**Background**

A young pipe-inspection firm checks girth welds from the inside in small process lines. Its hand-pushed cameras stop at the second elbow and can't measure the root. It needs a tethered, self-driving in-pipe weld inspection crawler, and wants the first units working on customers' sites this year.

**Goals**

- Travel in bores of 120 to 200 mm, in carbon and austenitic stainless steel.
- Pass elbows of 1.5 diameters in any plane, forwards and backwards, and root beads 1 mm high.
- Climb vertical risers on damp or dusty steel (friction 0.4), trailing its tether.
- Drive at 50 mm/s or more.
- At each weld, give a picture and a height profile of the whole circumference, each in 30 s or less.
- Show the operator the pipe ahead and behind.
- Bear a 900 N recovery pull at its tail when it is dead.

**Constraints**

- Mass up to 10 kg, so that one person can load it; length up to 1.4 m when straight, to suit the launch spool.
- Supply from the existing tether: 48 V DC, at most 115 W, with Ethernet, through a four-pole M12 plug. The tether's steel core ends in a shackle with a 6 mm pin.
- Wet, dusty pipes at up to 45 °C.
- Any section can be exchanged with hand tools and without cutting a wire.
- Ten units a year, at a build cost of up to €20,000 each.
- The maker is a precision machine shop. It will pay for no moulds or dies, and uses no end mill under 2 mm. One fitter assembles every unit.

The designer's answer:

**What the smallest elbow allows**

An elbow of 1.5 diameters in the 120 mm bore has a centreline radius of 180 mm. That rules out one rigid body, so I build a train: a traction unit at each end and three modules between them.

A module is 170 mm long between its coupling faces, with a joint 20 mm beyond each face, so 210 mm is rigid. The link between two joints is 50 mm. On the centreline each joint bends asin(105/180) + asin(25/180) = 44°. I estimate 49° once the bodies run off centre, and set the stops at 52°.

Camera and laser in one body would save a coupling. But a second 92 mm drum makes the rigid length 302 mm and the bend 65°, so each gets its own drum. Converter and processor share the third module: a sixth link would add 260 mm to a train of 1,257 mm and break the 1.4 m limit.

**Grip without magnets**

Magnetic wheels are simple, but they don't hold on austenitic steel. I press three wheels at each end against the wall with sprung arms, 120° apart. The tyres reach from 117 to 201 mm.

Each arm has a pushing strut with a spring of 1.4 mm wire. In the smallest bore the spring gives 80 N on a lever of 59 mm, and the wheel stands 99 mm from the pivot: 48 N on the wall. Fully open, the spring has fallen to 34 N, but its lever has grown to 82 mm, so 36 N remain.

The drive force tightens the arms of one unit and loosens the other's. At a friction of 0.4 in the 200 mm bore, wheels carry 66 N in one unit and 25 N in the other: 3 × (66 + 25) × 0.4 = 109 N of pull. In the smallest bore it is about 120 N.

**Six motors instead of one**

In the tight elbow the outer wall lies on a radius of 240 mm and the inner on 120 mm, so an outer wheel rolls twice as far as an inner one. A shared drive would scrub, so each wheel has its own motor.

A 62 mm gear motor can't lie along the wheel's axle, as the chord at its outer flank is about 61 mm and the wheel takes 14 mm of it. Each motor therefore crosses the body at a slant, in a tube that is also the arm, and turns the wheel through a 2:1 bevel pair. The tubes are 24.5 mm across, with axes 23 mm from the unit's axis. That leaves a 20 mm core with 0.75 mm of air, and the gap stays the same as the arm swings.

A 6 W motor with a 107:1 head gives 0.6 N m at the 38 mm wheel, or 32 N. At a friction of 0.4 the most heavily loaded wheel, with 72 N in a bore of about 165 mm, grips with 29 N, so it slips before the motor is overloaded. At the 0.8 N m current limit the bevel teeth carry 91 N, about 140 MPa at their roots, which hardened steel takes. The gear motor's 60 rpm, halved by the bevel pair, gives 60 mm/s.

**Turning the sensors, not the train**

A ring of fixed cameras would see all round, but the profile would need several lasers too. One sensor that turns is cheaper. Each sensor drum turns on two 6804 bearings round a fixed, hollow 7075 spine, so the recovery pull never crosses the drum's bearings. At its thinnest the spine has 89 mm², or 10 MPa at 900 N.

A 16 mm gear motor drives through 400:1 and a 24:96 tooth pair. At 14.4°/s a turn takes 25 s. It has 0.5 N m, where a 1 kg drum 10 mm out of balance needs 0.1 N m; seal drag comes on top. A slip ring carries power and data, so no lead winds up and the drum needs no hard stop.

For an even picture the drum must run centred. Three roller arms at each end mesh with one ring and open together. The ring's springs put about 17 N on each roller in the smallest bore and 29 N in the largest. The arm teeth are module 2, so that a 2 mm cutter reaches their roots.

**Couplings that pull, bend and carry wires**

A bellows alone would stretch under 900 N. Inside it I put a hollow double universal joint; the bellows seals it and straightens it. Each 5 mm cross pin takes 450 N, 23 MPa in shear, and the harness runs through the middle.

**Supply and heat**

The 48 V supply feeds a 24 V converter. At 3.5 A the 24 V rail takes 84 W, of which the drive motors take 6 × 0.4 × 24 = 58 W. With 10 W at 5 V and 90 % efficiency the tether gives about 104 W.

The processor's 4 W must leave a closed drum. An aluminium bridge of 20 × 5 mm leads it into the end cap: about 13 K along the bridge and 4 K across its soft pad.

**Ten a year from bar and plate**

The cost limit and the ban on tooling point the same way. Housings, arms and joints are turned and milled from 6061, with 7075 for cores, spines, axles and centring arms. Steel housings would weigh nearly three times as much. Rollers are turned acetal and tyres are cut from polyurethane tube. Bellows, gear motors, bevel pairs, bearings, seals and slip rings are bought. Shapes are mostly round, so the lathe does most of the work, and milled pockets have round corners.

**Assembly and exchange**

The fitter keys the flange on the core, builds each wheel into its arm, hinges the arms, then adds head, struts and boards. A drum is stacked on its spine: slip ring, gear, cap with bearing, motor, wired bench, shell. Centring sets and end flanges follow, under locknuts.

Every module ends in a keyed harness socket. Four radial screws release a coupling, and the plug parts as the yoke slides out, so no wire is cut. Motor leads leave their tubes beside the arm pivots, where they move least, and enter the head in a slack bow.

**Check against the brief**

Five changes asked for below are still missing from the model that follows: stronger strut springs, outer arm stops that leave more travel, motor brakes, runners on the spiders and an Ethernet transceiver. All five hold up its release.

- Bore 120 to 200 mm: the wheels reach both ends, but in a 200 mm pipe they have only about 0.6 mm of travel left, so an oversize pipe loses grip. A wheel's push stays between 36 and 52 N over the whole range, too even to hold a unit's weight on centre. In a level pipe the unit sags, and at 200 mm its upper wheels may lift. The new springs and the arms' outer stops have to be worked out for both; driving there is then to be tested.
- Root bead of 1 mm: there is room, as folded wheels and fixed idler rollers both leave 1.5 mm in the smallest bore. Climbing over one in a riser is missed: a unit's three wheels meet it at once, and in the 200 mm bore each needs up to 66 × tan 19° = 23 N. With 85 N of weight and 17 N of roller drag that makes about 170 N, against 109 N of grip. It is to be tested with the springs asked for under risers.
- Elbows: the stops' 52° leave only 3° over my estimate, so enough bend isn't shown; each link has to be laid out in the elbow before release. How the heads lead round is to be tested.
- Risers: missed with a long tether. The pieces add up to about 8.7 kg, or 85 N. With an estimated 17 N of roller drag, 109 N of grip leaves 7 N for the tether in the 200 mm bore. The struts need stronger springs, sized with the motors' torque for the bead and the longest tether. There are no brakes; without power the crawler hangs on its line, but on a climb the line trails below and it can fall on someone at the riser's foot. Each drive motor needs a brake that closes without power, yet slips under the recovery pull; room in the tube and the 11 W left on the tether limit its choice.
- Speed: met in a straight pipe, 60 mm/s against 50. With a wheel on an elbow's outer wall only 60 × 180/240 = 45 mm/s remain; if the buyer needs 50 there too, the gearing must be faster.
- Scan: met, 25 s a turn against 30 s. Picture and profile quality are to be tested.
- Views ahead and behind: met, with a camera in each head.
- Recovery pull of 900 N: the pieces worked out here hold it in a straight pipe. The eye's 7.5 mm hole takes the shackle's 6 mm pin. The eye sits 19.5 mm off centre, because camera, lamp and socket share the tail; the worst M3 screw in the core then carries up to 1,050 N, or 210 MPa (class 70 stainless yields at 450 MPa). In the tightest elbow it is missed: the pull presses about 620 N sideways on each centring set. If one roller takes it all, its 4 mm screw with an M3 thread won't hold. Fixed runners on the spiders must catch that load first, yet clear the root bead; their strength has to be worked out. Until then, pulls in elbows need a lower limit, found by test.
- Mass: about 8.7 kg of 10 kg as drawn; the missing brakes, springs and runners still have to be added in. Length: met, 1,257 mm of 1,400 mm.
- Supply: power met by calculation, about 104 W of 115 W, and down to 82 % efficiency; to be measured. The supply takes two of the plug's four poles, so Ethernet has to run on a single pair. The buyer must confirm this, and a transceiver for it, which the model lacks, must be added; to be tested.
- Wet and dust: O-rings, lip seals and bellows are in place; to be leak-tested. The processor's temperature at 45 °C isn't shown: the converter loses about 10 W into the same drum, whose warming must be calculated, then tested.
- Exchange of sections: met; a traction unit comes off together with its coupling.
- Cost: not costed; parts and hours are yet to be priced against the €20,000. Bar stock, bought drives and repeated pieces serve it; six motors and their bevel pairs work against it.

design.py (build123d, millimetres) builds the pieces and their assembly, and ends with product, the parts list, where each made piece names the folder of its shop programs. Part 1 of 4:

FILE: design.py
import math
from collections import defaultdict
from contextlib import contextmanager

from build123d import *


# In-pipe weld inspection crawler: traction unit, laser drum, camera drum, control drum, traction unit.
# Z runs along the pipe in every link. A turned profile is a list of corners (diameter, z, edge):
# a positive edge is a chamfer, a negative one a radius.
# Every thread is fitted with a locking and sealing compound, every dowel with retaining compound, and the
# flat joints of housings, covers and locknuts with liquid gasket; none of these is drawn

FIT, RUN, PRESS, SEAT = 0.04, 0.08, 0.02, 0.008  # pilot, running and press fits, and a ball bearing's
PITCH = {2: 0.4, 2.5: 0.45, 3: 0.5, 4: 0.7, 5: 0.8, 6: 1, 8: 1, 16: 1, 20: 1}
CLEAR = {2: 2.4, 2.5: 2.9, 3: 3.4, 6: 6.4}
CAP_HEAD = {2: 3.8, 2.5: 4.5, 3: 5.5}
SUNK_D, SMALL_SUNK_D, SUNK_BELOW = 6.72, 4.48, 0.2  # heads of ISO 10642 M3 and M2, and how far they lie under a face
BEARINGS = {"688": (8, 16, 5, 10.6), "6802": (15, 24, 5, 17.9), "6804": (20, 32, 7, 23.8), "F686": (6, 13, 5, 8.2)}  # bore, outside, width, inner ring
THIRDS = (0, 120, 240)


def polar(r, angle):
    return Vector(r * math.cos(math.radians(angle)), r * math.sin(math.radians(angle)))


def groove(outside, root, low, width=1.4):
    """Corners of a groove in a profile that runs toward +z; the usual one takes an O-ring of 1 mm cord."""
    return [(outside, low), (root, low), (root, low + width), (outside, low + width)]


def spine_seal(z):
    """Corners of the groove for an O-ring 20 x 1 in a bore on the spine."""
    return groove(SPINE_D, SPINE_D + 1.6, z - 0.7)


# Couplings; z = 0 is the collar's face, +z leads into the bellows
COLLAR_D, COLLAR_H = 75, 8.5
COLLAR_PCD, COLLAR_SCREWS, COLLAR_SLOT = 69, 8, 3.2
PILOT_D, PILOT_H = 56, 1.5
FACE_SEAL = (59, 2.1, 1.15)  # bore, width and depth of the groove for the O-ring 59 x 1.5 between collar and flange
CUFF_BORE, CUFF_D, CUFF_H, CUFF_GROOVE = 48.8, 54.2, 5.5, (48.8, 1.3, 2)  # a steel band draws each cuff into a groove of the yoke
BAND_BORE, BAND_T, BAND_W = 53.6, 0.25, 4.6
BELLOWS_D, BELLOWS_ROOT, BELLOWS_L, CONVOLUTIONS = 72, 62, 90, 12  # the coupling's spring: at 2.4 N/mm it keeps the link in line under 120 N of thrust
YOKE_D, YOKE_BORE, WIRE_WAY, LINK_BORE, CROSS_BORE = 50, 40, 16, 28, 18  # hollow double universal joint
YOKE_SCREWS, YOKE_SCREW_Z, YOKE_SEAL_Z, YOKE_ROOM = (22.5, 112.5, 202.5, 292.5), -COLLAR_H / 2, -1.4, 36
CROSS_AT, CROSS_SWING = 20, 52  # an elbow of 1.5 diameters in the 120 mm bore asks for 49 degrees
LINK_L = BELLOWS_L - 2 * CROSS_AT
LUG_D, LUG_GAP, LUG_W, LUG_H = 42, 31, 11, 20.2
STOP_W, STOP_R, STOP_FOOT = 13, 19, (15.8, 15.5)  # at full swing a lug's back lands on a pad between the other piece's lugs
STOP_H = round((LUG_D / 2 - polar(STOP_R, CROSS_SWING).X) / math.sin(math.radians(CROSS_SWING)), 2)  # from the cross's middle
CROSS_W, CROSS_PIN, CROSS_PIN_L, CROSS_PIN_R, CROSS_PRESS = 8, 5, 10, 10.9, 0.015
CROSS_FLOOR = CROSS_PIN_R - 0.1  # the ring's holes are blind, so that no pin wanders into the harness
YOKE_BASE, YOKE_TOP, YOKE_END, YOKE_UNDER = CROSS_AT - LUG_H, CROSS_AT + LUG_W / 2, -COLLAR_H - PILOT_H, -2.7
COLLAR = [(YOKE_D, 0, 0.6), (COLLAR_D, 0, 0.4), (COLLAR_D, -COLLAR_H, 0.4), (PILOT_D - FIT, -COLLAR_H), (PILOT_D - FIT, YOKE_END + 0.2, 0.3), (YOKE_D, YOKE_END + 0.2, 0.3)]
YOKE = [(YOKE_BORE, YOKE_END, 0.4), (YOKE_D - RUN, YOKE_END, 0.6), *groove(YOKE_D - RUN, 48.4, YOKE_SEAL_Z - 0.7), *groove(YOKE_D - RUN, *CUFF_GROOVE), (YOKE_D - RUN, CUFF_H, 0.3),
        (LUG_D, CUFF_H), (LUG_D, YOKE_TOP), (WIRE_WAY, YOKE_TOP), (WIRE_WAY, YOKE_UNDER, 0.8), (YOKE_BORE, YOKE_UNDER)]
LINK = [(LINK_BORE, -LUG_W / 2), (LUG_D, -LUG_W / 2), (LUG_D, LINK_L + LUG_W / 2), (LINK_BORE, LINK_L + LUG_W / 2)]
CROSS = [(CROSS_BORE, -CROSS_W / 2, 0.8), (LUG_GAP - 0.2, -CROSS_W / 2, 0.5), (LUG_GAP - 0.2, CROSS_W / 2, 0.5), (CROSS_BORE, CROSS_W / 2, 0.8)]
SPINE_SHORT, SOCKET_L, PLUG_NOSE, PLUG_KEY = 3, 12, (10, 6.5), 1.5  # the plug in a yoke's floor enters the socket in a spine's end as the yoke enters its collar

# Centring sets; z = 0 is the drum's end face, the first pivot lies on +x
PIVOT_R, ROLLER_R, ROLLER_AT, AXLE_ANGLE = 43, 49, 65.5, 165
LEG_FOLD, LEG_OPEN = -4, 91  # rollers on 115 and on 202 mm
ROLLER_D, ROLLER_W, ROLLER_PIN = 22, 8, 4
SPIDER_Z, LEG_Z, TAIL_TOP, RING_Z, HUB_Z = (1, 7.5), (8.1, 16.7), 13.2, (14, 16.8), 20.2
LEG_W, LEG_BOSS, LEG_NECK, LEG_PIN, LEG_PIN_L, WASHER_T = 6.5, 13, 8.4, 6, 15, 0.5  # the pivot screw's shoulder stands on a hardened washer
LEG_WINDOW = (2.2, 0.24, 0.62)  # its width, and where along the leg it begins and ends
LEG_WEB = 1.6  # in the window's middle; it bears the shear when the arm flies open
ROLLER_Z = sum(LEG_Z) / 2
TAIL_L, TAIL_W, TAIL_ANGLE, DOWEL, TAIL_PIN_L, TAIL_PIN_Z = 11, 6.6, 221, 3, 8, 5.1
TAIL_SLOT_W, TAIL_SLOT_DEEP = 3.4, 2.6
ROLLER_C = polar(ROLLER_R, ROLLER_AT) - Vector(PIVOT_R, 0)
TAIL_PIN = polar(TAIL_L, TAIL_ANGLE)
# In an elbow the pull bears sideways on a drum, far beyond its springs: each arm's tail then lands on a polyurethane sleeve over its stop screw's head.
# That holds the rollers on 120 mm, and gives way over a bead of 2 mm, until the tail pin reaches its slot's end.
STOP_SLEEVE_D = 8.5
STOP_SCREW = polar(8, TAIL_ANGLE) + polar((TAIL_W + STOP_SLEEVE_D) / 2, TAIL_ANGLE + 90)
DISC_D, DISC_Z, DISC_STEM = 17, (0.5, 2.5), 8  # each pivot screw draws a round, threaded disc against the spider's tip
PIVOT_DISC = [(LEG_PIN - 1, DISC_Z[0]), (DISC_D, DISC_Z[0], 0.4), (DISC_D, DISC_Z[1], 0.4), (DISC_STEM + 2 * PRESS, DISC_Z[1]), (DISC_STEM + 2 * PRESS, SPIDER_Z[1] - 0.1, 0.4),
              (LEG_PIN - 1, SPIDER_Z[1] - 0.1)]
RING_D, RING_BORE, RING_HOLES_AT = 70, 26, -55
RING_BUSH_T, RING_BUSH_PRESS = 1.5, 0.06
# Four teeth on each arm's boss mesh with the ring's rim, so that the three arms open alike
SECTOR_MODULE, SECTOR_TEETH, RING_TEETH, SECTOR_SHIFT, SECTOR_D, SECTOR_BACKLASH = 2, 9, 34, 0.5, 23, 0.2  # teeth of the full circles
SECTOR_PITCH, RING_RATIO = 360 / SECTOR_TEETH, SECTOR_TEETH / RING_TEETH
SECTOR_AT = [TAIL_ANGLE + SECTOR_PITCH * (k - 1.5) for k in range(4)]
ANCHOR_R, ANCHOR_AT, ANCHOR_D, ANCHOR_L, ANCHOR_NECK, ANCHOR_BOSS = 34, -98, 5, 11.5, (3.4, 6.7, 3.3), (8.6, 20.2)
RING_SPRING_D, RING_SPRING_WIRE, RING_SPRING_COILS, RING_SPRING_PULL, RING_SPRING_Z = 9.2, 1.5, 21, 15, 21.9  # 100 N as drawn: 17 N on each roller, where 8 N a set carries the drum
SPRING_HOOKS, HOOK_ASIDE = (7.9, 6.4), 0.3  # from the coil to the inside of each hook
RING_SPRING_L = round((polar(ANCHOR_R, ANCHOR_AT) - Vector(PIVOT_R, 0)).length + (LEG_PIN + ANCHOR_NECK[0]) / 2, 2)  # inside the hooks
LEG_TOP = SPIDER_Z[1] + WASHER_T + LEG_PIN_L - RING_SPRING_WIRE - 0.1  # the spring hooks round the screw, under its head
FLANGE_Z = (26.6, 30.5)
MODULE_END = FLANGE_Z[1] + COLLAR_H
NUT_Z, HUB_D = FLANGE_Z[1] - PILOT_H, 29
SPINE_D, SPINE_BORE, SPINE_STEP, SPINE_WAIST = 20, 15, 22, 23
KEY_W, KEY_L, KEY_DEEP, KEYWAY_TO = 2, 8, 1.2, SPINE_D / 2 + 1  # DIN 6885
SPIDER_KEYWAYS, FLANGE_KEYWAY = (58, 208), 22.5
SPIDER = [(SPINE_D, SPIDER_Z[0], 0.4), (100, SPIDER_Z[0]), (100, SPIDER_Z[1]), (HUB_D, SPIDER_Z[1]), (HUB_D, RING_Z[0] - 0.1), (RING_BORE - RUN, RING_Z[0] - 0.1),
          (RING_BORE - RUN, HUB_Z, 0.3), (SPINE_D, HUB_Z, 0.4)]
END_FLANGE = [(SPINE_D, HUB_Z, 0.4), (HUB_D, HUB_Z, 0.3), (HUB_D, FLANGE_Z[0] - 2), (36, FLANGE_Z[0] - 1.5), (39.5, FLANGE_Z[0]), (COLLAR_D, FLANGE_Z[0], 0.4),
              (COLLAR_D, FLANGE_Z[1], 0.4), (PILOT_D, FLANGE_Z[1], 0.3), (PILOT_D, NUT_Z), (SPINE_D, NUT_Z, 0.4)]
RING_SEAT = RING_BORE + 2 * RING_BUSH_T
RING_BUSH = [(RING_BORE, RING_Z[0], 0.3), (RING_SEAT + RING_BUSH_PRESS, RING_Z[0], 0.3), (RING_SEAT + RING_BUSH_PRESS, HUB_Z - 0.1), (RING_BORE, HUB_Z - 0.1)]
SPRING_ANCHOR = [(0, 0), (ANCHOR_D + PRESS, 0, 0.4), *groove(ANCHOR_D + PRESS, *ANCHOR_NECK), (ANCHOR_D + PRESS, ANCHOR_L, 0.3), (0, ANCHOR_L)]
ROLLER = [(ROLLER_PIN + 0.1, -ROLLER_W / 2, 0.3), (ROLLER_D, -ROLLER_W / 2, -3.5), (ROLLER_D, ROLLER_W / 2, -3.5), (7, ROLLER_W / 2), (7, 1.8), (ROLLER_PIN + 0.1, 1.8)]

# Drums; z = 0 is the middle, the cap lies at -z, the window faces +x
DRUM_D, DRUM_L, DRUM_BORE = 90, 92, 85
END = DRUM_L / 2
FLOOR = END - 3
SEAT_Z = END - 12  # inner face of the 6804 bearings
SEAL_D, SEAL_W = 24, 4
WAVE_H = 1.2  # the bearing in the shell slides in its seat, against a wave washer
CAP_FLANGE = 3.5
CAP_H, CAP_BORE, CAP_HUB, CAP_SEAL_Z = 12, 76, 39, 5.4 - END
DRUM_SCREWS, CAP_SCREW_Z = (65, 180, 295), 9 - END
CAMERA_EARS, CONTROL_EARS = -6, 19
DRUM_SWING = 190
SCAN_MODULE, SCAN_GEAR_TEETH, PINION_TEETH, SCAN_BACKLASH = 0.5, 96, 24, 0.05
SCAN_MOTOR_X = -SCAN_MODULE * (SCAN_GEAR_TEETH + PINION_TEETH) / 2
GEAR_Z, GEAR_HUB, PINION_Z, SLIP_RING_Z, SLIP_RING_D = (-32.5, -28.5), -25.8, (-33, -28), (-25.5, -9.5), 36
BRACKET_Z, BRACKET_FEET = (-22, -19), [(-27, y) for y in (-14.75, 14.75)]
SCAN_MOTOR_D, SCAN_MOTOR_L, SCAN_MOTOR_PILOT, SCAN_MOTOR_SHAFT, SCAN_MOTOR_SCREWS = 16, 50, 7, 3, [(0, y) for y in (-5.8, 5.8)]
PINION_SCREW_Z, LUG_TO = -26.2, 23.2
BENCH_X, BENCH_W, BENCH_Z, BENCH_LEG = (12.5, 20.5), 56, (-9, 32.4), 6
BENCH_FEET = [(sum(BENCH_X) / 2, y * (BENCH_W - BENCH_LEG) / 2) for y in (-1, 1)]
BOARD_T, BOARD_SIZE, BOARD_Z, STANDOFF_L = 1.6, (58, 40), 12.4, 25
POWER_TAB = (64, 8.5)  # the power board is longer and wider at its row of plugs
BOARD_HOLES = [(x, y) for x in (-24, 24) for y in (-17, 17)]
CONVERTER_HOLES = [(-14, BOARD_Z - 8), (14, BOARD_Z + 8)]
LEAD_RELIEF_W, LEAD_RELIEF_DEEP = 12, 1.5  # bench and scan board turn clear of the slip ring's fixed leads
PROCESSOR_GAP, SHIELD_SIZE = 10, (30, 28, 4)
GAP_PAD_SIZE, GAP_PAD_T, GAP_PAD_SET = (20, 26), 2, 1.6  # free, and pressed on the processor's shield
BRIDGE_T, BRIDGE_FOOT = 5, (6, 10)  # the bridge leads the processor's heat from the pad into the cap
BRIDGE_BACK = BENCH_X[0] - STANDOFF_L - PROCESSOR_GAP - 2 * BOARD_T - SHIELD_SIZE[2] - GAP_PAD_SET - BRIDGE_T
BRIDGE_FEET = [(BRIDGE_BACK + BRIDGE_FOOT[0] / 2, y) for y in (-6, 6)]
CAMERA_AT, LASER_AT, RECEIVER_AT = (-18, 20), (14, 18), (-17, 18)  # y and z on the bench
CAMERA_ANGLE, RECEIVER_ANGLE = 25, 28  # each is toed in, toward the wall that its lamp or laser lights
CAMERA_D, LASER_D, BARREL_FLAT = 12, 8, 0.6  # a set screw stands in a notch of each barrel, which fixes its roll and depth
MAGNET_D, MAGNET_H, LAMP_LEAD_D = 3, 2, 8  # the side lamp's plug is drawn out through a hole in bench and shell
SCAN_SLOT, CONTROL_SLOT = (0, -5, 11, 4.5), (90, -28, 22, 8.5)  # where leads leave a spine: angle, z, length, width
SCAN_PLUGS = {"slip ring": (-14.4, -15.5), "motor": (15, 11), "camera": (29, 0), "light": (-29, 0)}  # their mouths
POWER_PLUGS = {**{name: (x, -BOARD_SIZE[1] / 2 - POWER_TAB[1]) for name, x in (("laser", -26.6), ("front", -14), ("rear", 1.5), ("tether", 15.5), ("camera", 26.6))},
               "converter": (-29, -5), "processor": (29, 0)}
VIDEO_PLUGS = {"laser": -15, "front": -5, "camera": 5, "rear": 15}  # along the processor's edge
CAMERA_FLAT, CAMERA_NOTCH, WINDOW_Z = 24, 36, 20
FRAME_SIZE, FRAME_T, FRAME_SEAT, PANE_T = (70, 34), 3.5, 2, 1.1
GASKET_T, GASKET_SET = 1, 0.8  # free, and with the frame down on the shell
CAMERA_OPENING, LED_OPENING, FRAME_SLIT = (-11, 38, 21), (17, 8.2, 15.2), (27, 3, 18)  # middle, width, height
CAMERA_PANE, CAMERA_GASKET = (-11, 42, 23), (-4, 56, 23)
FRAME_SCREWS = [(y, z) for y in (-32.4, 0, 32.4) for z in (-14.3, 14.3)]
LED_SIZE, LED_FLANGE, LED_AT = (8, 15, 3), (13.6, 23), (LED_OPENING[0], WINDOW_Z)  # the lamp stands out of the frame, which clamps its flange beside the pane
LASER_FLAT, HOOD_SIZE, HOOD_Z, HOOD_OPENING, WELL_FLANGE = 32, (61, 54), 15, (44, 48), (47, 51)
HOOD_SCREWS = [(y, z) for y in (-26.6, 26.6) for z in (-22, 22)]
WELL_SIZE, WELL_AT, WELL_DEEP, WELL_WALL, WELL_FLOOR = (41.6, 39.6), (0, -3), 10, 1.1, -8.4  # a bright well, whose flange the hood clamps, sinks into the shell
BAFFLE_AT, BAFFLE_T, BAFFLE_H, BAFFLE_TAB = -7, 2, 17, (28, 0.6)  # it shades the receiver from the laser
BAFFLE_NOTCH = (14, 1.5)  # through which the receiver looks, as low as a root bead in the smallest bore: its width and its sill
OPTIC_D, OPTIC_H, FILTER_D, FILTER_AT, WELL_PORT = 10.5, 9, 11, -13.7, 8
LASER_SEAM = (10.5 - END, 0.6, 0.2)  # its place, width and depth
WINDOW_WALL, SLEEVE_SEAL_Z, CONTROL_SEAL_Z = 3, -3, END - 1


def seats(bore, floor):
    """Of a lip seal and a bearing 6804."""
    return [(32, END, 0.4), (32, END - SEAL_W), (27, END - SEAL_W), (27, floor), (bore, floor), (bore, SEAT_Z, 0.4)]


CAP_SEATS, SHELL_SEATS = seats(32 - SEAT, SEAT_Z + 7), seats(32 + PRESS, SEAT_Z + 7)
SHELL_OUTSIDE = [(DRUM_BORE, CAP_FLANGE - END, 0.6), (DRUM_D, CAP_FLANGE - END, 0.3), (DRUM_D, END, 0.8)]
CAMERA_STEP, LASER_STEP = WINDOW_Z - CAMERA_NOTCH / 2 - 2.5, HOOD_Z - HOOD_SIZE[1] / 2 - 2.5
CAMERA_SHELL = [*SHELL_OUTSIDE, *SHELL_SEATS, (41, SEAT_Z), (41, CAMERA_STEP), (DRUM_BORE, CAMERA_STEP)]
LASER_SHELL = [*SHELL_OUTSIDE[:2], *groove(DRUM_D, DRUM_D - 2 * LASER_SEAM[2], *LASER_SEAM[:2]), SHELL_OUTSIDE[2], *SHELL_SEATS,
               (56, SEAT_Z), (56, LASER_STEP), (DRUM_BORE, LASER_STEP)]
CONTROL_SHELL = [*SHELL_OUTSIDE, (HUB_D, END), (HUB_D, END + 1), (SPINE_D, END + 1), *spine_seal(CONTROL_SEAL_Z)[::-1], (SPINE_D, FLOOR, 0.4), (DRUM_BORE, FLOOR)]
CAP_RIM = [(DRUM_BORE - FIT, CAP_H - END, 0.6), *groove(DRUM_BORE - FIT, 82.6, CAP_SEAL_Z - 1, 2)[::-1], (DRUM_BORE - FIT, CAP_FLANGE - END),  # O-ring 82 x 1.5
           (DRUM_D, CAP_FLANGE - END, 0.3), (DRUM_D, -END, 0.8)]
DRUM_CAP = [*CAP_RIM, *[(d, -z, *edge) for d, z, *edge in CAP_SEATS]]
CONTROL_CAP = [*CAP_RIM, (HUB_D, -END), (HUB_D, -END - 1), (SPINE_D, -END - 1, 0.4), *spine_seal(-CONTROL_SEAL_Z), (SPINE_D, -FLOOR, 0.4), (CAP_BORE, -FLOOR),
               (CAP_BORE, CAP_H - END, 0.4)]
SEAL_SLEEVE, LONG_SLEEVE = ([(SPINE_D, -length, 0.3), (SEAL_D - 0.4, -length), (SEAL_D, 1 - length), (SEAL_D, 0, 0.2), (SPINE_D, 0, 0.3), *spine_seal(SLEEVE_SEAL_Z)[::-1]]
                            for length in (6, 6 + WAVE_H))
SCAN_GEAR_D, PINION_D = SCAN_MODULE * (SCAN_GEAR_TEETH + 2), SCAN_MODULE * (PINION_TEETH + 2)
SCAN_GEAR = [(SPINE_D, -SEAT_Z, 0.3), (23.8, -SEAT_Z), (23.8, -SEAT_Z + 0.5), (26, GEAR_Z[0]), (SCAN_GEAR_D, GEAR_Z[0]), (SCAN_GEAR_D, GEAR_Z[1]), (25, GEAR_Z[1]),
             (25, GEAR_HUB, 0.3), (SPINE_D, GEAR_HUB, 0.3)]
PINION = [(SCAN_MOTOR_SHAFT, PINION_Z[0]), (PINION_D, PINION_Z[0]), (PINION_D, PINION_Z[1]), (7.5, PINION_Z[1]), (7.5, -24.4, 0.3), (SCAN_MOTOR_SHAFT, -24.4, 0.3)]
SPINE_END, SPINE_THREAD = END + MODULE_END - SPINE_SHORT, END + NUT_Z - 0.5


def spine_profile(low, high, step=0):
    """The waist runs from low to high, with a step below it for a slip ring; each end has a journal, a thread relief and M20 x 1."""
    journal = SPINE_D - 0.02
    end = [(journal, SPINE_THREAD - 2), (18.4, SPINE_THREAD - 2), (18.4, SPINE_THREAD), (SPINE_D, SPINE_THREAD), (SPINE_D, SPINE_END, 0.8), (SPINE_BORE, SPINE_END, 0.8)]
    seat = [(SPINE_STEP - FIT, low - step), (SPINE_STEP - FIT, low)] if step else []
    return [(SPINE_WAIST, high, 0.2), (journal, high), *end, *[(d, -z, *edge) for d, z, *edge in end[::-1]], (journal, low - step), *seat, (SPINE_WAIST, low, 0.2)]


SCAN_SPINE = spine_profile(SLIP_RING_Z[1], SEAT_Z - WAVE_H, SLIP_RING_Z[1] - GEAR_HUB)  # the gear is clamped on the step's shoulder, clear of the slip ring
CONTROL_SPINE = spine_profile(-FLOOR, FLOOR)
SPINE_KEYS, GEAR_KEY_Z = (END + HUB_Z, -END - HUB_Z), (GEAR_HUB - SEAT_Z) / 2

# Traction units; z = 0 is the flange's face, +z leads to the head, the first wheel stands on +x.
# Each wheel has its own motor, in a round tube that crosses the body at a slant beside the core.
UNIT_FLANGE, UNIT_SCREWS_AT, BOSS_D, BOSS_H = 6, 24.5, 44, 11
CORE_D, CORE_BORE, CORE_SPIGOT, CORE_NUT, CORE_KEY_AT, CORE_KEY_Z = 20, 10, 16, (22, 5), 90, 3
NUT_SEAT = PILOT_H - UNIT_FLANGE
CORE_FOOT, CORE_RELIEF = NUT_SEAT - CORE_NUT[1] - 1, (NUT_SEAT - 0.5, NUT_SEAT + 1.5)
CORE_HUB_D, CORE_CONE, CORE_FLAT, HEAD_BACK = 46, (90, 110.5), 14, 136
CORE_PILOT, CORE_PCD, CORE_SCREWS_AT = (13.5, 2), 20, 30
WHEEL_AT, ARM_ANGLE = (42.5, 0, 28.5), 42
ARM_FRAME = Pos(WHEEL_AT) * Rot(0, -ARM_ANGLE, 0)  # from the wheel's middle: x outward, y along the axle, z along the motor
ARM_PIVOT, ARM_PIN, ARM_PIN_L = Vector(44, 0, 93), 8, 12  # a lug on the motor tube hinges on the core's hub
PIVOT = (ARM_FRAME * Pos(ARM_PIVOT)).position
ARM_FOLD, ARM_OPEN = -2, 25
PIVOT_LUG_W, PIVOT_LUG_KNEE, PIVOT_LUG_FOOT, ARM_BUSH_D, BUSH_PRESS = 15, 33, (16, 80), 10, 0.04
PIVOT_LUG_Y = (0.05 - CORE_FLAT - WASHER_T - ARM_PIN_L, -0.05 - CORE_FLAT - WASHER_T)
# An arm flies open as its wheel leaves the pipe: a notch of the lug then lands on a polyurethane buffer, on a second shoulder screw in the core's flat.
BUFFER_D, BUFFER_L, BUFFER_NOTCH, BUFFER_AT = 16, 11, 17, Vector(-20, -4)  # its place is from the pivot, along the open arm's x and z
MOTOR_Y, TUBE_D, TUBE_BORE, TUBE_Z = -23, 24.5, 22.1, (23.5, 110)
TUBE_LEAD_IN = 0.5  # for the cap's O-ring
MOTOR_D, MOTOR_L, MOTOR_FACE, MOTOR_PILOT, MOTOR_PCD, MOTOR_SHAFT, MOTOR_SHAFT_L = 22, 62, 30.5, 10, 17, 4, 14
MOTOR_SCREWS, MOTOR_SCREW_Z = [tuple(polar(MOTOR_PCD / 2, a + 90))[:2] for a in THIRDS], MOTOR_FACE - 4
TUBE_SCREWS, TUBE_SCREW_Z, STEADY_AT, STEADY_Z = (0, 180, 270), 27, 270, (68, 82)  # two set screws steady the motor's tail
MOTOR_CAP_D, MOTOR_CAP_Z, MOTOR_CAP_SEAL, MOTOR_CAP_SCREWS, MOTOR_CAP_SCREW_Z = 20, (102, 111, 112.5), 103.5, (180, 270), 107
GROMMET_BORE, GROMMET_D, GROMMET_L, GROMMET_AT, GROMMET_Z = 2, 4, 4, -45, 98.5
LEAD_WAY, LEAD_BOW = Vector(-7, -29), [(-6, -41, 114), (-1, -35, 123)]  # each motor's lead leaves beside the lug for the head's back, in a bow with slack for the open arm
ARM_RING_D, ARM_Z, ARM_X, ARM_CRANK = 30, (20.5, 31.5), (-9, 12), (7, 2.4)  # the arm is cranked round the wheel to the cheek, which bears in a rebate
CHEEK_Y, CHEEK_TIP, CHEEK_END, CHEEK_SCREWS = (9.5, 15.5), 18, 28.1, [(x, 24.2) for x in (-4.8, 2.7)]
NECK_D, NECK_END, DOME_D, DOME_RIM, DOME_TOP = 21, (2.5, 5), 34, (-7.7, -12), (22, -22.5, 7)  # the conical cap beside each wheel holds its bevel gears, in grease
GEAR_ROOM, GEAR_CONE, GEAR_FLOOR, PINION_ROOM, PINION_FLOOR, PINION_SEAT = 22.2, -19.5, (19, -20.6), 12.6, 6.4, TUBE_Z[0] - BEARINGS["688"][2]
BEVEL_MODULE, BEVEL_TEETH, BEVEL_FACE, BEVEL_BACKLASH = 0.7, (15, 30), 3.8, 0.08
PINION_PRESS = 0.004  # the bevel pinion's journal is k5, which leaves the 688 bearing its play
PINION_CLOCK = 90 % (360 / BEVEL_TEETH[0])  # a tooth points at the gear
GEAR_BORE, GEAR_HUB_D, GEAR_BACK, GEAR_PIN_Y, CROSS_HOLE = 8, 12, DOME_RIM[0] - BEARINGS["6802"][2], -15, 2
WHEEL_D, WHEEL_W, HUB_RIM, HUB_BORE, WHEEL_PCD, WHEEL_SCREWS, WHEEL_SEAT = 38, 14.4, 35, 19, 26.5, 6, 5
AXLE_FLANGE, AXLE_END = (31, -3.2), CHEEK_Y[0] + 4  # the flange's diameter and face, and the outer face of the cheek's bearing
STRUT_TOP, STRUT_FOOT = Vector(8, 0, 18.5), Vector(10, 0, 6)  # anchors, on the arm and on the flange; the strut is long enough for a 200 mm bore
STRUT_EYE = (ARM_FRAME * Pos(STRUT_TOP)).position
STRUT_L = (STRUT_EYE - STRUT_FOOT).length
EYE_D, EYE_W, EYE_PIN, EYE_NECK, EYE_SEAT, SPACER_L = 12, 5.2, 5, 4.4, 5.5, 4.6
STRUT_Y = CHEEK_Y[1] + SPACER_L + 0.1 + EYE_W / 2
STRUT_FRAME = Pos(STRUT_FOOT) * Pos(0, STRUT_Y) * Rot(0, (STRUT_EYE - STRUT_FOOT).get_angle(Vector(0, 0, 1)), 0)
POST_D, POST_L, POST_HEAD, POST_GROOVE = 6, 9, 9, (4, -8, 2.2)  # the post turns in the flange, held by a pin beside its groove
STRUT_D, STRUT_WIRE, STRUT_COILS, STRUT_FREE, ROD_D, ROD_L, BARREL_D, BARREL_STEM = 13, 1.4, 18.5, 96, 4, 51.5, 9.6, 5.5  # 49 N on a wheel as drawn, 36 N open
BARREL_L = round(((STRUT_EYE - PIVOT).rotate(Axis.Y, -ARM_FOLD) + PIVOT - STRUT_FOOT).length - EYE_SEAT, 2)
STRUT_SPRING_L = round(STRUT_L - 2 * EYE_SEAT, 2)
UNIT_BASE = [(CORE_SPIGOT, NUT_SEAT, 0.3), (PILOT_D, NUT_SEAT), (PILOT_D, -UNIT_FLANGE, 0.3), (COLLAR_D, -UNIT_FLANGE, 0.4), (COLLAR_D, 0, 0.6), (BOSS_D, 0), (BOSS_D, BOSS_H, 0.5),
             (CORE_SPIGOT, BOSS_H, 0.5)]
CORE = [(CORE_BORE, CORE_FOOT, 0.8), (CORE_SPIGOT, CORE_FOOT, 0.8), (CORE_SPIGOT, CORE_RELIEF[0]), *[(CORE_SPIGOT - 1.6, z) for z in CORE_RELIEF], (CORE_SPIGOT - PRESS, CORE_RELIEF[1]),
        (CORE_SPIGOT - PRESS, BOSS_H), (CORE_D, BOSS_H), (CORE_D, CORE_CONE[0]), (CORE_HUB_D, CORE_CONE[1]), (CORE_HUB_D, HEAD_BACK), (CORE_PILOT[0] - FIT, HEAD_BACK),
        (CORE_PILOT[0] - FIT, HEAD_BACK + CORE_PILOT[1], 0.4), (CORE_BORE, HEAD_BACK + CORE_PILOT[1], 0.8)]
MOTOR_TUBE = [(MOTOR_PILOT + FIT, TUBE_Z[0]), (TUBE_D, TUBE_Z[0]), (TUBE_D, TUBE_Z[1]), (TUBE_BORE, TUBE_Z[1], TUBE_LEAD_IN), (TUBE_BORE, MOTOR_FACE), (MOTOR_PILOT + FIT, MOTOR_FACE)]
MOTOR_CAP = [(0, MOTOR_CAP_Z[0]), (TUBE_BORE - FIT, MOTOR_CAP_Z[0], 0.4), *groove(TUBE_BORE - FIT, 20.5, MOTOR_CAP_SEAL - 0.7), (TUBE_BORE - FIT, TUBE_Z[1]), (TUBE_D, TUBE_Z[1]),
             (TUBE_D, MOTOR_CAP_Z[1], 0.5), (MOTOR_CAP_D, MOTOR_CAP_Z[1]), (MOTOR_CAP_D, MOTOR_CAP_Z[2], -1.2), (0, MOTOR_CAP_Z[2])]
ARM_BUSH = [(ARM_PIN + FIT, 0, 0.3), (ARM_BUSH_D + BUSH_PRESS, 0, 0.3), (ARM_BUSH_D + BUSH_PRESS, ARM_PIN_L - 0.1), (ARM_PIN + FIT, ARM_PIN_L - 0.1)]
DOME = [(0, DOME_TOP[1]), (*DOME_TOP[:2], -DOME_TOP[2]), (DOME_D, DOME_RIM[1]), (DOME_D, DOME_RIM[0]), (0, DOME_RIM[0])]
WHEEL_AXLE = [(0, GEAR_CONE), (GEAR_BORE - PRESS, GEAR_CONE, 0.5), (GEAR_BORE - PRESS, GEAR_BACK), (15 + SEAT, GEAR_BACK, 0.4), (15 + SEAT, DOME_RIM[0]), (17.5, DOME_RIM[0]),
              (17.5, -WHEEL_W / 2), (AXLE_FLANGE[0], -WHEEL_W / 2, 0.3), (*AXLE_FLANGE, 0.3),
              (HUB_BORE - FIT, AXLE_FLANGE[1]), (HUB_BORE - FIT, WHEEL_W / 2, 0.4), (8, WHEEL_W / 2), (8, CHEEK_Y[0] - 1), (6 - SEAT, CHEEK_Y[0] - 1), (6 - SEAT, AXLE_END - 0.2, 0.4), (0, AXLE_END - 0.2)]
WHEEL_HUB = [(AXLE_FLANGE[0] + 0.4, -WHEEL_W / 2), (HUB_RIM - FIT, -WHEEL_W / 2, 0.3), (HUB_RIM - FIT, WHEEL_W / 2, 0.3), (HUB_BORE, WHEEL_W / 2, 0.3), (HUB_BORE, AXLE_FLANGE[1], 0.4),
             (AXLE_FLANGE[0] + 0.4, AXLE_FLANGE[1])]
TYRE = [(HUB_RIM, -WHEEL_W / 2), (WHEEL_D, -WHEEL_W / 2), (WHEEL_D, WHEEL_W / 2), (HUB_RIM, WHEEL_W / 2)]  # a length of polyurethane tube, glued on
BARREL = [(ROD_D, -3.5), (BARREL_STEM + PRESS, -3.5, 0.3), (BARREL_STEM + PRESS, POST_HEAD / 2), (STRUT_D, POST_HEAD / 2), (STRUT_D, EYE_SEAT), (BARREL_D, EYE_SEAT), (BARREL_D, BARREL_L, 0.8),
          (ROD_D, BARREL_L, 0.3)]
ROD = [(0, -EYE_D / 2), (EYE_D, -EYE_D / 2, -5.5), (EYE_D, EYE_NECK), (STRUT_D, EYE_NECK), (STRUT_D, EYE_SEAT), (ROD_D - 0.06, EYE_SEAT), (ROD_D - 0.06, ROD_L, 0.3), (0, ROD_L)]
POST_EYE = STRUT_Y - CHEEK_Y[1]
POST = [(0, -POST_L), (POST_D - FIT, -POST_L, 0.3), *groove(POST_D - FIT, *POST_GROOVE), (POST_D - FIT, 0.1), (POST_HEAD, 0.1), (POST_HEAD, POST_EYE + 5.5, 0.6), (0, POST_EYE + 5.5)]
SPACER = [(EYE_PIN + 0.1, 0), (8, 0, 0.3), (8, SPACER_L, 0.3), (EYE_PIN + 0.1, SPACER_L)]

# Heads and idlers, in the traction unit's frame
IDLER_AT, IDLER_R, IDLER_Z, IDLER_W = 60, 47.5, 115.5, 13  # the idlers lead the head round an elbow, and pass a bead of 1.5 mm in the smallest bore
FORK_W, FORK_TOP, FORK_Z, FORK_SCREW_R, FORK_SCREWS, CHEEK_T, CHEEK_W = 14, 48, (127.3, 143.5), 44.4, (131, 139.5), 3, 9
FORK_SUNK_Z = sum(FORK_SCREWS) / 2
HEAD_D, HEAD_FLOOR, HEAD_FACE, HEAD_BORE, SKIRT_BORE, SKIRT_Z = 81, 139.8, 149, 68, 75, 130
PLATE_FACE, SPIGOT_END, SPIGOT_BORE = 152.5, 146, 55.6
HEAD_PCD, HEAD_SCREWS, HEAD_SCREWS_AT = 75, 8, 2
GUARD_D, GUARD_BORE, GUARD_Z, GUARD_WEB, GUARD_GAP, GUARD_SEAT = 87, 69, (146.5, 158.5), 154, 13, 157.3
BEZEL_RIM, BEZEL_D, BEZEL_BORE, BEZEL_PCD, BEZEL_SCREWS_AT, BEZEL_SEAT = 169.5, 59.5, 46, 52.8, 32, 165
FLUTE_D = 12
NOTCH_R, NOTCH_AT = 14.2, 70  # leads pass the drive board here
LAMP_D, LENS_D, LENS_BOSS, LENS_THREAD, WINDOW_AT, WINDOW_T, LAMP_PLUG = 48.4, 23, 19, 16, 156.1, 2, polar(16.5, NOTCH_AT)
LENS_SEAT, LENS_BACK = WINDOW_AT + WINDOW_T, 12  # the camera's flange clamps the window's inner edge, as the bezel does the outer
DRIVE_BOARD_D, DRIVE_BOARD_BORE, DRIVE_BOARD_PCD, DRIVE_BOARD_NOTCH = 66, 20, 60.8, 8
DRIVE_PLUGS, DRIVE_PLUG_R = {"bus": 212, "lamp": 310}, 19  # their mouths face the middle
MOTOR_PLUG = LEAD_WAY + Vector(7, 8)  # its mouth faces the lead's grommet
TAIL_FACE, TAIL_WALL = 166, 4
TOW_EYE, SOCKET, REAR_CAMERA, REAR_LAMP, SOCKET_HOLE = polar(19.5, 200), polar(NOTCH_R, NOTCH_AT), polar(14, 310), polar(21, 10), 16.2  # but for the eye
TOW_RING_D, TOW_HOLE, TOW_W, TOW_Z, TOW_FLATS, TOW_THREAD, TOW_SHANK, TOW_COLLAR = 14, 7.5, 4, 14.5, 7, 6, 13, (12, 2)
TOW_BLANK = [(0, -TOW_SHANK), (TOW_THREAD, -TOW_SHANK, 0.7), (TOW_THREAD, -2), (4.6, -2), (4.6, 0), (TOW_COLLAR[0], 0), TOW_COLLAR, (TOW_THREAD, TOW_COLLAR[1] + 1),
             (TOW_THREAD, TOW_Z - 6.4), (TOW_RING_D, TOW_Z - 2.4), (TOW_RING_D, TOW_Z + TOW_RING_D / 2, -6.5), (0, TOW_Z + TOW_RING_D / 2)]
HEAD_HOUSING = [(CORE_PILOT[0], HEAD_BACK, 0.4), (SKIRT_BORE, HEAD_BACK), (SKIRT_BORE, FORK_Z[0]), (2 * FORK_TOP, FORK_Z[0], 0.4), (2 * FORK_TOP, FORK_Z[1], 1), (HEAD_D, FORK_Z[1]),
                (HEAD_D, HEAD_FACE, 0.3), (HEAD_BORE, HEAD_FACE, 0.6), (HEAD_BORE, HEAD_FLOOR), (CORE_PILOT[0], HEAD_FLOOR, 1.6)]
SPIGOT_GROOVE = (146.9, 148.3)  # O-ring 66 x 1
SPIGOT = [(SPIGOT_BORE, SPIGOT_END, 0.3), (HEAD_BORE - FIT, SPIGOT_END, 0.3), (HEAD_BORE - FIT, SPIGOT_GROOVE[0]), *[(66.4, z) for z in SPIGOT_GROOVE], (HEAD_BORE - FIT, SPIGOT_GROOVE[1]),
          (HEAD_BORE - FIT, HEAD_FACE), (HEAD_D, HEAD_FACE, 0.3), (HEAD_D, PLATE_FACE, 0.5)]
HEAD_PLATE = [*SPIGOT, (LENS_BOSS, PLATE_FACE), (LENS_BOSS, LENS_SEAT, 0.3), (LENS_THREAD - 1, LENS_SEAT), (LENS_THREAD - 1, HEAD_FACE), (SPIGOT_BORE, HEAD_FACE)]
TAIL_CAP = [*SPIGOT, (GUARD_BORE - 0.4, PLATE_FACE), (GUARD_BORE - 0.4, GUARD_WEB), (BEZEL_D, TAIL_FACE, 0.5), (0, TAIL_FACE), (0, TAIL_FACE - TAIL_WALL), (53, TAIL_FACE - TAIL_WALL),
            (SPIGOT_BORE, GUARD_WEB)]
GUARD = [(HEAD_D + 0.2, GUARD_Z[0], 0.3), (GUARD_D, GUARD_Z[0], 1), (GUARD_D, GUARD_Z[1], 3.2), (GUARD_BORE, GUARD_Z[1], 0.3), (GUARD_BORE, PLATE_FACE), (HEAD_D + 0.2, PLATE_FACE)]
BEZEL = [(LAMP_D + 0.3, PLATE_FACE, 0.3), (GUARD_BORE - 0.3, PLATE_FACE, 0.3), (GUARD_BORE - 0.3, GUARD_Z[1] - 1), (BEZEL_D, BEZEL_RIM), (BEZEL_D - 1.5, BEZEL_RIM),
         (BEZEL_BORE + 1, BEZEL_RIM - 3), (BEZEL_BORE, BEZEL_RIM - 4), (BEZEL_BORE, WINDOW_AT + WINDOW_T), (LAMP_D + 0.3, WINDOW_AT + WINDOW_T)]
LAMP_WINDOW = [(LENS_BOSS + 0.3, 0), (LAMP_D, 0), (LAMP_D, WINDOW_T), (LENS_BOSS + 0.3, WINDOW_T)]
IDLER_ROLLER = [(ROLLER_PIN + 0.1, -IDLER_W / 2 - 0.3, 0.3), (8, -IDLER_W / 2 - 0.3), (8, -IDLER_W / 2), (ROLLER_D, -IDLER_W / 2, -5), (ROLLER_D, IDLER_W / 2, -5), (8, IDLER_W / 2),
                (8, IDLER_W / 2 + 0.3), (ROLLER_PIN + 0.1, IDLER_W / 2 + 0.3, 0.3)]

HEAD_ORIGIN, HEADING = (59, -98.5, 517.5), (0.602, -0.718, -0.35)
BENDS = [(5, 27.5, 23.5, -17), (-2, 26, 22.5, -2.5), (-18, -1, -1.5, -29), (-19, 9, -10, -24.5)]
FRONT_ROLL, REAR_ROLL = 20.5, 335.5
KEY_ANGLES, WINDOW_ANGLES = (247.5, 112.5, 22.5), (185, 178, 138)


# ---------------------------------------------------------------- features

UP, DOWN = (Align.CENTER, Align.CENTER, Align.MIN), (Align.CENTER, Align.CENTER, Align.MAX)
FLIP, ACROSS = Rot(180, 0, 0), Rot(-90, 0, 0)  # the second turns z to +y


def section(profile):
    """The half section of a turned profile, in the XZ plane."""
    points, ends, edges = [Vector(d / 2, 0, z) for d, z, *_ in profile], [], []
    for k, (_, _, *edge) in enumerate(profile):
        corner, size = points[k], edge[0] if edge else 0
        back, ahead = (points[k - 1] - corner).normalized(), (points[(k + 1) % len(points)] - corner).normalized()
        half = math.radians(back.get_angle(ahead)) / 2
        run = size if size >= 0 else -size / math.tan(half)
        ends.append((corner + back * run, corner + ahead * run))
        if size > 0:
            edges.append(Edge.make_line(*ends[k]))
        elif size < 0:
            edges.append(Edge.make_three_point_arc(ends[k][0], corner + (back + ahead).normalized() * (size - size / math.sin(half)), ends[k][1]))
    edges += [Edge.make_line(ends[k - 1][1], ends[k][0]) for k in range(len(ends))]
    return Face(Wire(edges))


def turn(profile):
    revolve(section(profile), Axis.Z)


def radial(angle, r, z):
    """A place on a round, with its z pointing outward."""
    return Rot(0, 0, angle) * Pos(r, 0, z) * Rot(0, 90, 0)


def circle_of(d, count, start=0, z=0):
    return [Pos(polar(d / 2, start + 360 / count * k)) * Pos(0, 0, z) for k in range(count)]


def level(z):
    return Plane.XY.offset(z)


def drilled(d, depth, lead_in=0):
    Cylinder(d / 2, depth, align=DOWN, mode=Mode.SUBTRACT)
    if lead_in:
        Cone(d / 2, d / 2 + lead_in, lead_in, align=DOWN, mode=Mode.SUBTRACT)


def tapped(d, depth):
    """A blind thread, with the tap drill three pitches deeper."""
    drilled(d, depth)
    drilled(d - PITCH[d], depth + 3 * PITCH[d])


def countersunk(depth, d=3):
    """For ISO 10642."""
    mouth = (SUNK_D if d == 3 else SMALL_SUNK_D) + 2 * SUNK_BELOW
    add(make_turned([(0, -depth), (CLEAR[d], -depth), (CLEAR[d], (CLEAR[d] - mouth) / 2), (mouth + 1, 0.5), (0, 0.5)]), mode=Mode.SUBTRACT)


def counterbored(d, seat, depth):
    drilled(CAP_HEAD[d] + 0.5, seat)
    drilled(CLEAR[d], depth)


def keyway(angle, z0, z1):
    with Locations(Rot(0, 0, angle) * Pos(KEYWAY_TO - 1, 0, z0)):
        Box(2, KEY_W, z1 - z0, align=UP, mode=Mode.SUBTRACT)


def inside_corners(sketch):
    """The corners of an outline that a cutter leaves round."""
    face = sketch.faces()[0]
    probes = [polar(0.05, 7 + 15 * k) for k in range(24)]
    return [v for v in face.outer_wire().vertices() if sum(face.is_inside(Vector(v) + p) for p in probes) > 13]


def bar(start, end, width, mode=Mode.ADD):
    """In a sketch: a round-ended bar."""
    start, end = Vector(start), Vector(end)
    SlotCenterPoint((start + end) / 2, end, width, mode=mode)


def gear_outline(pitch_d, module, teeth, backlash, z):
    """Involute teeth of 20 degrees, the first on +x."""
    base, root, tip = pitch_d / 2 * math.cos(math.radians(20)), pitch_d / 2 - 1.25 * module, pitch_d / 2 + module + 0.05
    involute = lambda r: math.degrees(math.tan(a := math.acos(min(base / r, 1))) - a)
    half = lambda r: 90 / teeth - math.degrees(backlash / pitch_d) + involute(pitch_d / 2) - involute(r)
    low, edges = max(base, root), []
    for k in range(teeth):
        at = lambda r, side: polar(r, 360 / teeth * k + side * half(r)) + Vector(0, 0, z)
        for side in (-1, 1):
            edges.append(Edge.make_three_point_arc(at(low, side), at((low + tip) / 2, side), at(tip, side)))
            if low > root:
                edges.append(Edge.make_line(at(root, side), at(low, side)))
        edges += [Edge.make_line(at(tip, -1), at(tip, 1)), Edge.make_line(at(root, 1), at(root, -1).rotate(Axis.Z, 360 / teeth))]
    return Face(Wire(edges))


def cut_teeth(pitch_d, module, teeth, backlash, z0, z1):
    extrude(gear_outline(pitch_d, module, teeth, backlash, z0 - 4), z1 - z0 + 8, dir=(0, 0, 1), mode=Mode.INTERSECT)


def make_turned(profile):
    with BuildPart() as piece:
        turn(profile)
    return piece.part


# ---------------------------------------------------------------- couplings

def make_collar():
    bore, width, depth = FACE_SEAL
    with BuildPart() as collar:
        turn(COLLAR)
        with BuildSketch():
            with PolarLocations(COLLAR_PCD / 2 + 3, COLLAR_SCREWS):
                SlotCenterToCenter(6, COLLAR_SLOT)
        extrude(amount=-COLLAR_H, mode=Mode.SUBTRACT)
        with BuildSketch(level(-COLLAR_H)):
            Circle(bore / 2 + width)
            Circle(bore / 2, mode=Mode.SUBTRACT)
        extrude(amount=depth, mode=Mode.SUBTRACT)
        with Locations(*[radial(a, COLLAR_D / 2, YOKE_SCREW_Z) for a in YOKE_SCREWS]):
            countersunk(14)
    return collar.part


def cut_lugs(base, pivot, pad_steps):
    """Leaves two round-ended lugs on x, from the base to the pivot, with the holes for the cross's pins, and two stop pads on y."""
    way = math.copysign(1, pivot - base)
    with BuildSketch() as outline:
        with Locations((0, base + way * 15)):
            Rectangle(60, 30)
        bar((0, pivot - way * 30), (0, pivot), LUG_W, Mode.SUBTRACT)
    with BuildPart(mode=Mode.PRIVATE) as waste:
        extrude(Plane.YZ * outline.sketch, 30, dir=(1, 0, 0), both=True)
        with Locations((0, 0, base + way * 15)):
            Box(LUG_GAP, 60, 30)
        for r, below in pad_steps:
            with Locations(*[(0, side * (r + 5), pivot - way * (below + 15)) for side in (-1, 1)]):
                Box(STOP_W, 10, 30, mode=Mode.SUBTRACT)
    add(waste.part, mode=Mode.SUBTRACT)
    with Locations(*[radial(a, LUG_D / 2, pivot) for a in (0, 180)]):
        drilled(CROSS_PIN - CROSS_PRESS, 8, 0.5)


def make_yoke():
    with BuildPart() as yoke:
        turn(YOKE)
        cut_lugs(CUFF_H, CROSS_AT, [(STOP_R, STOP_H)])
        with BuildSketch(level(YOKE_BASE)):
            RectangleRounded(LUG_GAP, YOKE_ROOM, 6)
        extrude(amount=CUFF_H - YOKE_BASE, mode=Mode.SUBTRACT)
        with Locations(*[radial(a, YOKE_D / 2, YOKE_SCREW_Z) for a in YOKE_SCREWS]):
            drilled(3, 7)
    return yoke.part

def make_joint_link():
    with BuildPart() as link:
        turn(LINK)
        for base, pivot in ((LUG_H, 0), (LINK_L - LUG_H, LINK_L)):
            cut_lugs(base, pivot, [(STOP_R, STOP_H), STOP_FOOT])
    return link.part


def make_cross_ring():
    with BuildPart() as ring:
        turn(CROSS)
        with Locations(*[radial(a, LUG_GAP / 2, 0) for a in (0, 90, 180, 270)]):
            drilled(CROSS_PIN + 0.05, LUG_GAP / 2 - CROSS_FLOOR)
    return ring.part


def coupling_frames(bend):
    """From one collar's face: both crosses, the link between them, and the other collar's face."""
    a, b, c, d = bend
    first = Pos(0, 0, CROSS_AT) * Rot(a, 0, 0)
    link = first * Rot(0, -b, 0)
    second = link * Pos(0, 0, LINK_L) * Rot(0, -c, 0)
    return first, link, second, second * Rot(d, 0, 0) * Pos(0, 0, CROSS_AT) * FLIP


def make_bellows(bend):
    """What lies between the two cuffs' bands; bought straight, it follows the coupling's bend."""
    far = coupling_frames(bend)[-1]
    handle = BELLOWS_L * 0.35
    path = Edge.make_bezier((0, 0, CUFF_H), (0, 0, handle), (far * Pos(0, 0, handle)).position, (far * Pos(0, 0, CUFF_H)).position)

    def hoop(s, d):
        on = min(max(s, 0), 1)
        way = path.tangent_at(on)
        return Edge.make_circle(d / 2, Plane(path.position_at(on) + way * (s - on) * (CUFF_H - BAND_W), x_dir=Vector(0, 1, 0).cross(way), z_dir=way))

    crest = [(0.05, BELLOWS_ROOT), *[(0.5 - 0.34 * math.cos(a), BELLOWS_D - 4.4 * (1 - math.sin(a))) for a in map(math.radians, range(15, 180, 25))], (0.95, BELLOWS_ROOT)]
    hollow = [(0.2, BELLOWS_ROOT - 2.2), (0.38, BELLOWS_D - 2.8), (0.62, BELLOWS_D - 2.8), (0.8, BELLOWS_ROOT - 2.2)]
    outside, inside = ([(-1, d), (lip, d), *[((k + s) / CONVOLUTIONS, across) for k in range(CONVOLUTIONS) for s, across in wave], (1 - lip, d), (2, d)]
                       for d, lip, wave in ((CUFF_D, 0, crest), (CUFF_BORE, 0.012, hollow)))
    hoops = [hoop(s, d) for s, d in outside + inside[::-1]]
    return Solid(Shell([Face.make_surface_from_curves(a, b) for a, b in zip(hoops, hoops[1:] + hoops[:1])])).fix()


# ---------------------------------------------------------------- centring sets and idlers

def tail_slots():
    """The arcs in which the arms' tail pins run; their ends are the stops."""
    spare = math.degrees((TAIL_SLOT_W - DOWEL) / 2 / TAIL_L)
    with BuildSketch() as slots:
        with PolarLocations(PIVOT_R, 3):
            SlotArc(Edge.make_circle(TAIL_L, start_angle=TAIL_ANGLE - LEG_OPEN + spare, end_angle=TAIL_ANGLE - LEG_FOLD - spare), TAIL_SLOT_W)
    return slots.sketch


def tooth_gap(teeth, shift):
    """Between two involute teeth of 20 degrees, on +x; its round root takes a 2 mm cutter."""
    r, pressure = SECTOR_MODULE * teeth / 2, math.radians(20)
    base, tip = r * math.cos(pressure), r + SECTOR_MODULE * (shift + 0.9)
    involute = lambda at: math.tan(a := math.acos(base / at)) - a
    half = lambda at: 90 / teeth + math.degrees((SECTOR_BACKLASH / 4 - shift * SECTOR_MODULE * math.tan(pressure)) / r + involute(at) - involute(r))
    left, right = ([polar(at, side * half(at)) for at in (base, 0.6 * base + 0.4 * tip, tip)] for side in (1, -1))
    edges = [Edge.make_three_point_arc(*points) for points in (left, right, (left[0], (left[0].X - left[0].Y, 0), right[0]))]
    return Face(Wire([*edges, *Wire.make_polygon([left[2], 2 * left[2] - left[1], 2 * right[2] - right[1], right[2]], close=False).edges()]))


def make_spider():
    with BuildPart() as spider:
        turn(SPIDER)
        with BuildSketch() as star:
            Circle(17)
            for a in THIRDS:
                with Locations(Rot(0, 0, a)):
                    Polygon((8, -7), (29, -7), (36, -14), (PIVOT_R + 2.5, -14), (PIVOT_R + 2.5, 5), (37, 15), (27, 7), (8, 7), align=None)
            fillet([v for v in star.vertices() if 30 < Vector(v).length < 40 or Vector(v).length > 46], 3.5)
            with PolarLocations(PIVOT_R, 3):
                Circle(LEG_BOSS / 2 - 0.5)
            fillet(inside_corners(star.sketch_local), 4.2)
        extrude(amount=HUB_Z + 1, mode=Mode.INTERSECT)
        extrude(Pos(0, 0, SPIDER_Z[1]) * tail_slots(), TAIL_SLOT_DEEP, dir=(0, 0, -1), mode=Mode.SUBTRACT)
        with Locations(*[Rot(0, 0, a) * Pos(PIVOT_R, 0, SPIDER_Z[1]) for a in THIRDS]):
            drilled(DISC_STEM, 8)
            with Locations(STOP_SCREW):
                drilled(3, 8)
        with Locations(*circle_of(2 * PIVOT_R, 3, 0, DISC_Z[1])):
            drilled(DISC_D + 0.2, DISC_Z[1])
        with Locations(*circle_of(50, 3, 0, SPIDER_Z[1])):
            drilled(8.5, 8)
        for a in SPIDER_KEYWAYS:
            keyway(a, 0, HUB_Z)
    return spider.part


def make_link_ring():
    bore, (boss, top) = RING_SEAT, ANCHOR_BOSS
    with BuildPart() as ring:
        with BuildSketch(level(RING_Z[0])) as outline:
            Circle(RING_D / 2)
            with PolarLocations(ANCHOR_R, 3, ANCHOR_AT):
                Circle(boss / 2 + 0.2)
            fillet(inside_corners(outline.sketch_local), 2.2)
            with Locations(*[place for a in SECTOR_AT for place in thirds(Rot(0, 0, (180 - a) * RING_RATIO))]):
                add(tooth_gap(RING_TEETH, -SECTOR_SHIFT), mode=Mode.SUBTRACT)
            Circle(bore / 2, mode=Mode.SUBTRACT)
            with PolarLocations((bore + RING_D) / 4, 3, RING_HOLES_AT):
                Circle((RING_D - bore) / 4 - 4, mode=Mode.SUBTRACT)
        extrude(amount=RING_Z[1] - RING_Z[0])
        with Locations(*circle_of(2 * ANCHOR_R, 3, ANCHOR_AT, top)):
            Cylinder(boss / 2, top - RING_Z[1], align=DOWN)
            drilled(ANCHOR_D, 8, 0.3)
    return ring.part


ROLLER_FRAME = Location(ROLLER_C, AXLE_ANGLE)  # on an arm: x along the roller's axle, -y outward


def make_centring_arm():
    face = -ROLLER_W / 2 - 0.1
    elbow = (ROLLER_FRAME * Pos(face - 4.5, 0)).position
    bow = Edge.make_three_point_arc((0, 0), elbow / 2 + polar(3, 20), elbow)
    with BuildSketch() as teeth:
        Polygon((0, 0), *[polar(2 * SECTOR_D, a) for a in (SECTOR_AT[0] - 12, TAIL_ANGLE, SECTOR_AT[-1] + 12)], align=None)
        Circle(SECTOR_D / 2, mode=Mode.INTERSECT)
        with Locations(*[Rot(0, 0, TAIL_ANGLE + SECTOR_PITCH * k) for k in range(-2, 3)]):
            add(tooth_gap(SECTOR_TEETH, SECTOR_SHIFT), mode=Mode.SUBTRACT)
    with BuildPart() as arm:
        with BuildSketch(mode=Mode.PRIVATE) as leg:
            Circle(LEG_BOSS / 2)
            SlotArc(bow, LEG_W)
            with Locations(ROLLER_FRAME * Pos(face - 4, 0)):
                RectangleRounded(8, 8, 1.5)
            fillet(inside_corners(leg.sketch_local), 2.1)
        with BuildSketch(level(LEG_Z[0])) as tail:
            add(leg.sketch)
            bar((0, 0), TAIL_PIN, TAIL_W)
            fillet(inside_corners(tail.sketch_local), 2.2)
        extrude(amount=TAIL_TOP - LEG_Z[0])
        with BuildSketch(level(TAIL_TOP)) as sector:
            add(leg.sketch)
            add(teeth.sketch)
            fillet(inside_corners(sector.sketch_local), 1.1)
        extrude(amount=LEG_Z[1] - TAIL_TOP)
        with BuildSketch(level(LEG_Z[0]), level(ROLLER_Z + LEG_WEB / 2)):
            SlotArc(bow.trim(*LEG_WINDOW[1:]), LEG_WINDOW[0])
        extrude(amount=(LEG_Z[1] - LEG_Z[0] - LEG_WEB) / 2, mode=Mode.SUBTRACT)
        with Locations((0, 0, LEG_Z[1])):
            Cylinder(LEG_NECK / 2, LEG_TOP - LEG_Z[1], align=UP)
        with Locations((0, 0, LEG_TOP)):
            drilled(LEG_PIN + 0.04, 20, 0.3)
            with Locations(TAIL_PIN):
                drilled(DOWEL - PRESS, 20)
        with Locations(ROLLER_FRAME * radial(0, face, ROLLER_Z)):
            tapped(3, 4.8)
    return arm.part


def make_idler_cheek():
    """x runs along the unit, y outward."""
    low, knee, axle = HEAD_D / 2 + 1.1, FORK_Z[0] + 1, Vector(IDLER_Z, IDLER_R)
    with BuildPart() as cheek:
        with BuildSketch() as outline:
            Polygon(axle + polar(CHEEK_W / 2, -96), (knee, low), (FORK_Z[1], low), (FORK_Z[1], FORK_TOP), (knee + 6, FORK_TOP), axle + polar(CHEEK_W / 2, 78), align=None)
            fillet(outline.vertices().group_by(Axis.X)[-1], 2.5)
            with Locations(axle):
                Circle(CHEEK_W / 2 + 0.02)
                Circle(ROLLER_PIN / 2 + 0.025, mode=Mode.SUBTRACT)
            with Locations(*[(z, FORK_SCREW_R) for z in FORK_SCREWS]):
                Circle(CLEAR[2.5] / 2, mode=Mode.SUBTRACT)
        extrude(amount=CHEEK_T)
    return cheek.part


def make_spring(d, wire, length):
    return make_turned([(d - 2 * wire, 0), (d, 0), (d, length), (d - 2 * wire, length)])


def make_end_flange():
    with BuildPart() as flange:
        turn(END_FLANGE)
        with Locations(*circle_of(COLLAR_PCD, COLLAR_SCREWS, z=FLANGE_Z[1])):
            drilled(2.5, 6)
        keyway(FLANGE_KEYWAY, HUB_Z, NUT_Z)
    return flange.part


# ---------------------------------------------------------------- drums

def make_spine(scanning):
    with BuildPart() as spine:
        turn(SCAN_SPINE if scanning else CONTROL_SPINE)
        with BuildSketch(Plane.YZ.offset(SPINE_D / 2 - KEY_DEEP)):
            with Locations(*[(0, z) for z in SPINE_KEYS + (GEAR_KEY_Z,) * scanning]):
                SlotOverall(KEY_L, KEY_W, rotation=90)
        extrude(amount=2, mode=Mode.SUBTRACT)
        angle, z, length, width = SCAN_SLOT if scanning else CONTROL_SLOT
        with BuildSketch(Plane(radial(angle, 0, z))):
            SlotOverall(length, width)
        extrude(amount=SPINE_WAIST, mode=Mode.SUBTRACT)
        if scanning:
            with Locations(radial(0, SPINE_WAIST / 2, BOARD_Z)):
                drilled(MAGNET_D + 0.05, MAGNET_H + 0.1)
    return spine.part


def shell_screws(ears=None):
    return [radial(a, DRUM_D / 2, CAP_SCREW_Z) for a in DRUM_SCREWS] + [radial(a, DRUM_D / 2, ears) for a in DRUM_SCREWS[::2] if ears is not None]


def hollow_behind(flat, step):
    """The room beside the window's wall, and the recess round the bearing's boss."""
    with BuildSketch() as room:
        Circle(DRUM_BORE / 2)
        split(bisect_by=Plane.YZ.offset(flat - WINDOW_WALL), keep=Keep.BOTTOM)
        fillet(room.vertices().group_by(Axis.X)[-1], 10.5)
    extrude(Pos(0, 0, step) * room.sketch, SEAT_Z - step, dir=(0, 0, 1), mode=Mode.SUBTRACT)
    with BuildSketch() as recess:
        SlotArc(Edge.make_circle(31, start_angle=75, end_angle=285), 22)
    extrude(Pos(0, 0, SEAT_Z) * recess.sketch, FLOOR - SEAT_Z, dir=(0, 0, 1), mode=Mode.SUBTRACT)
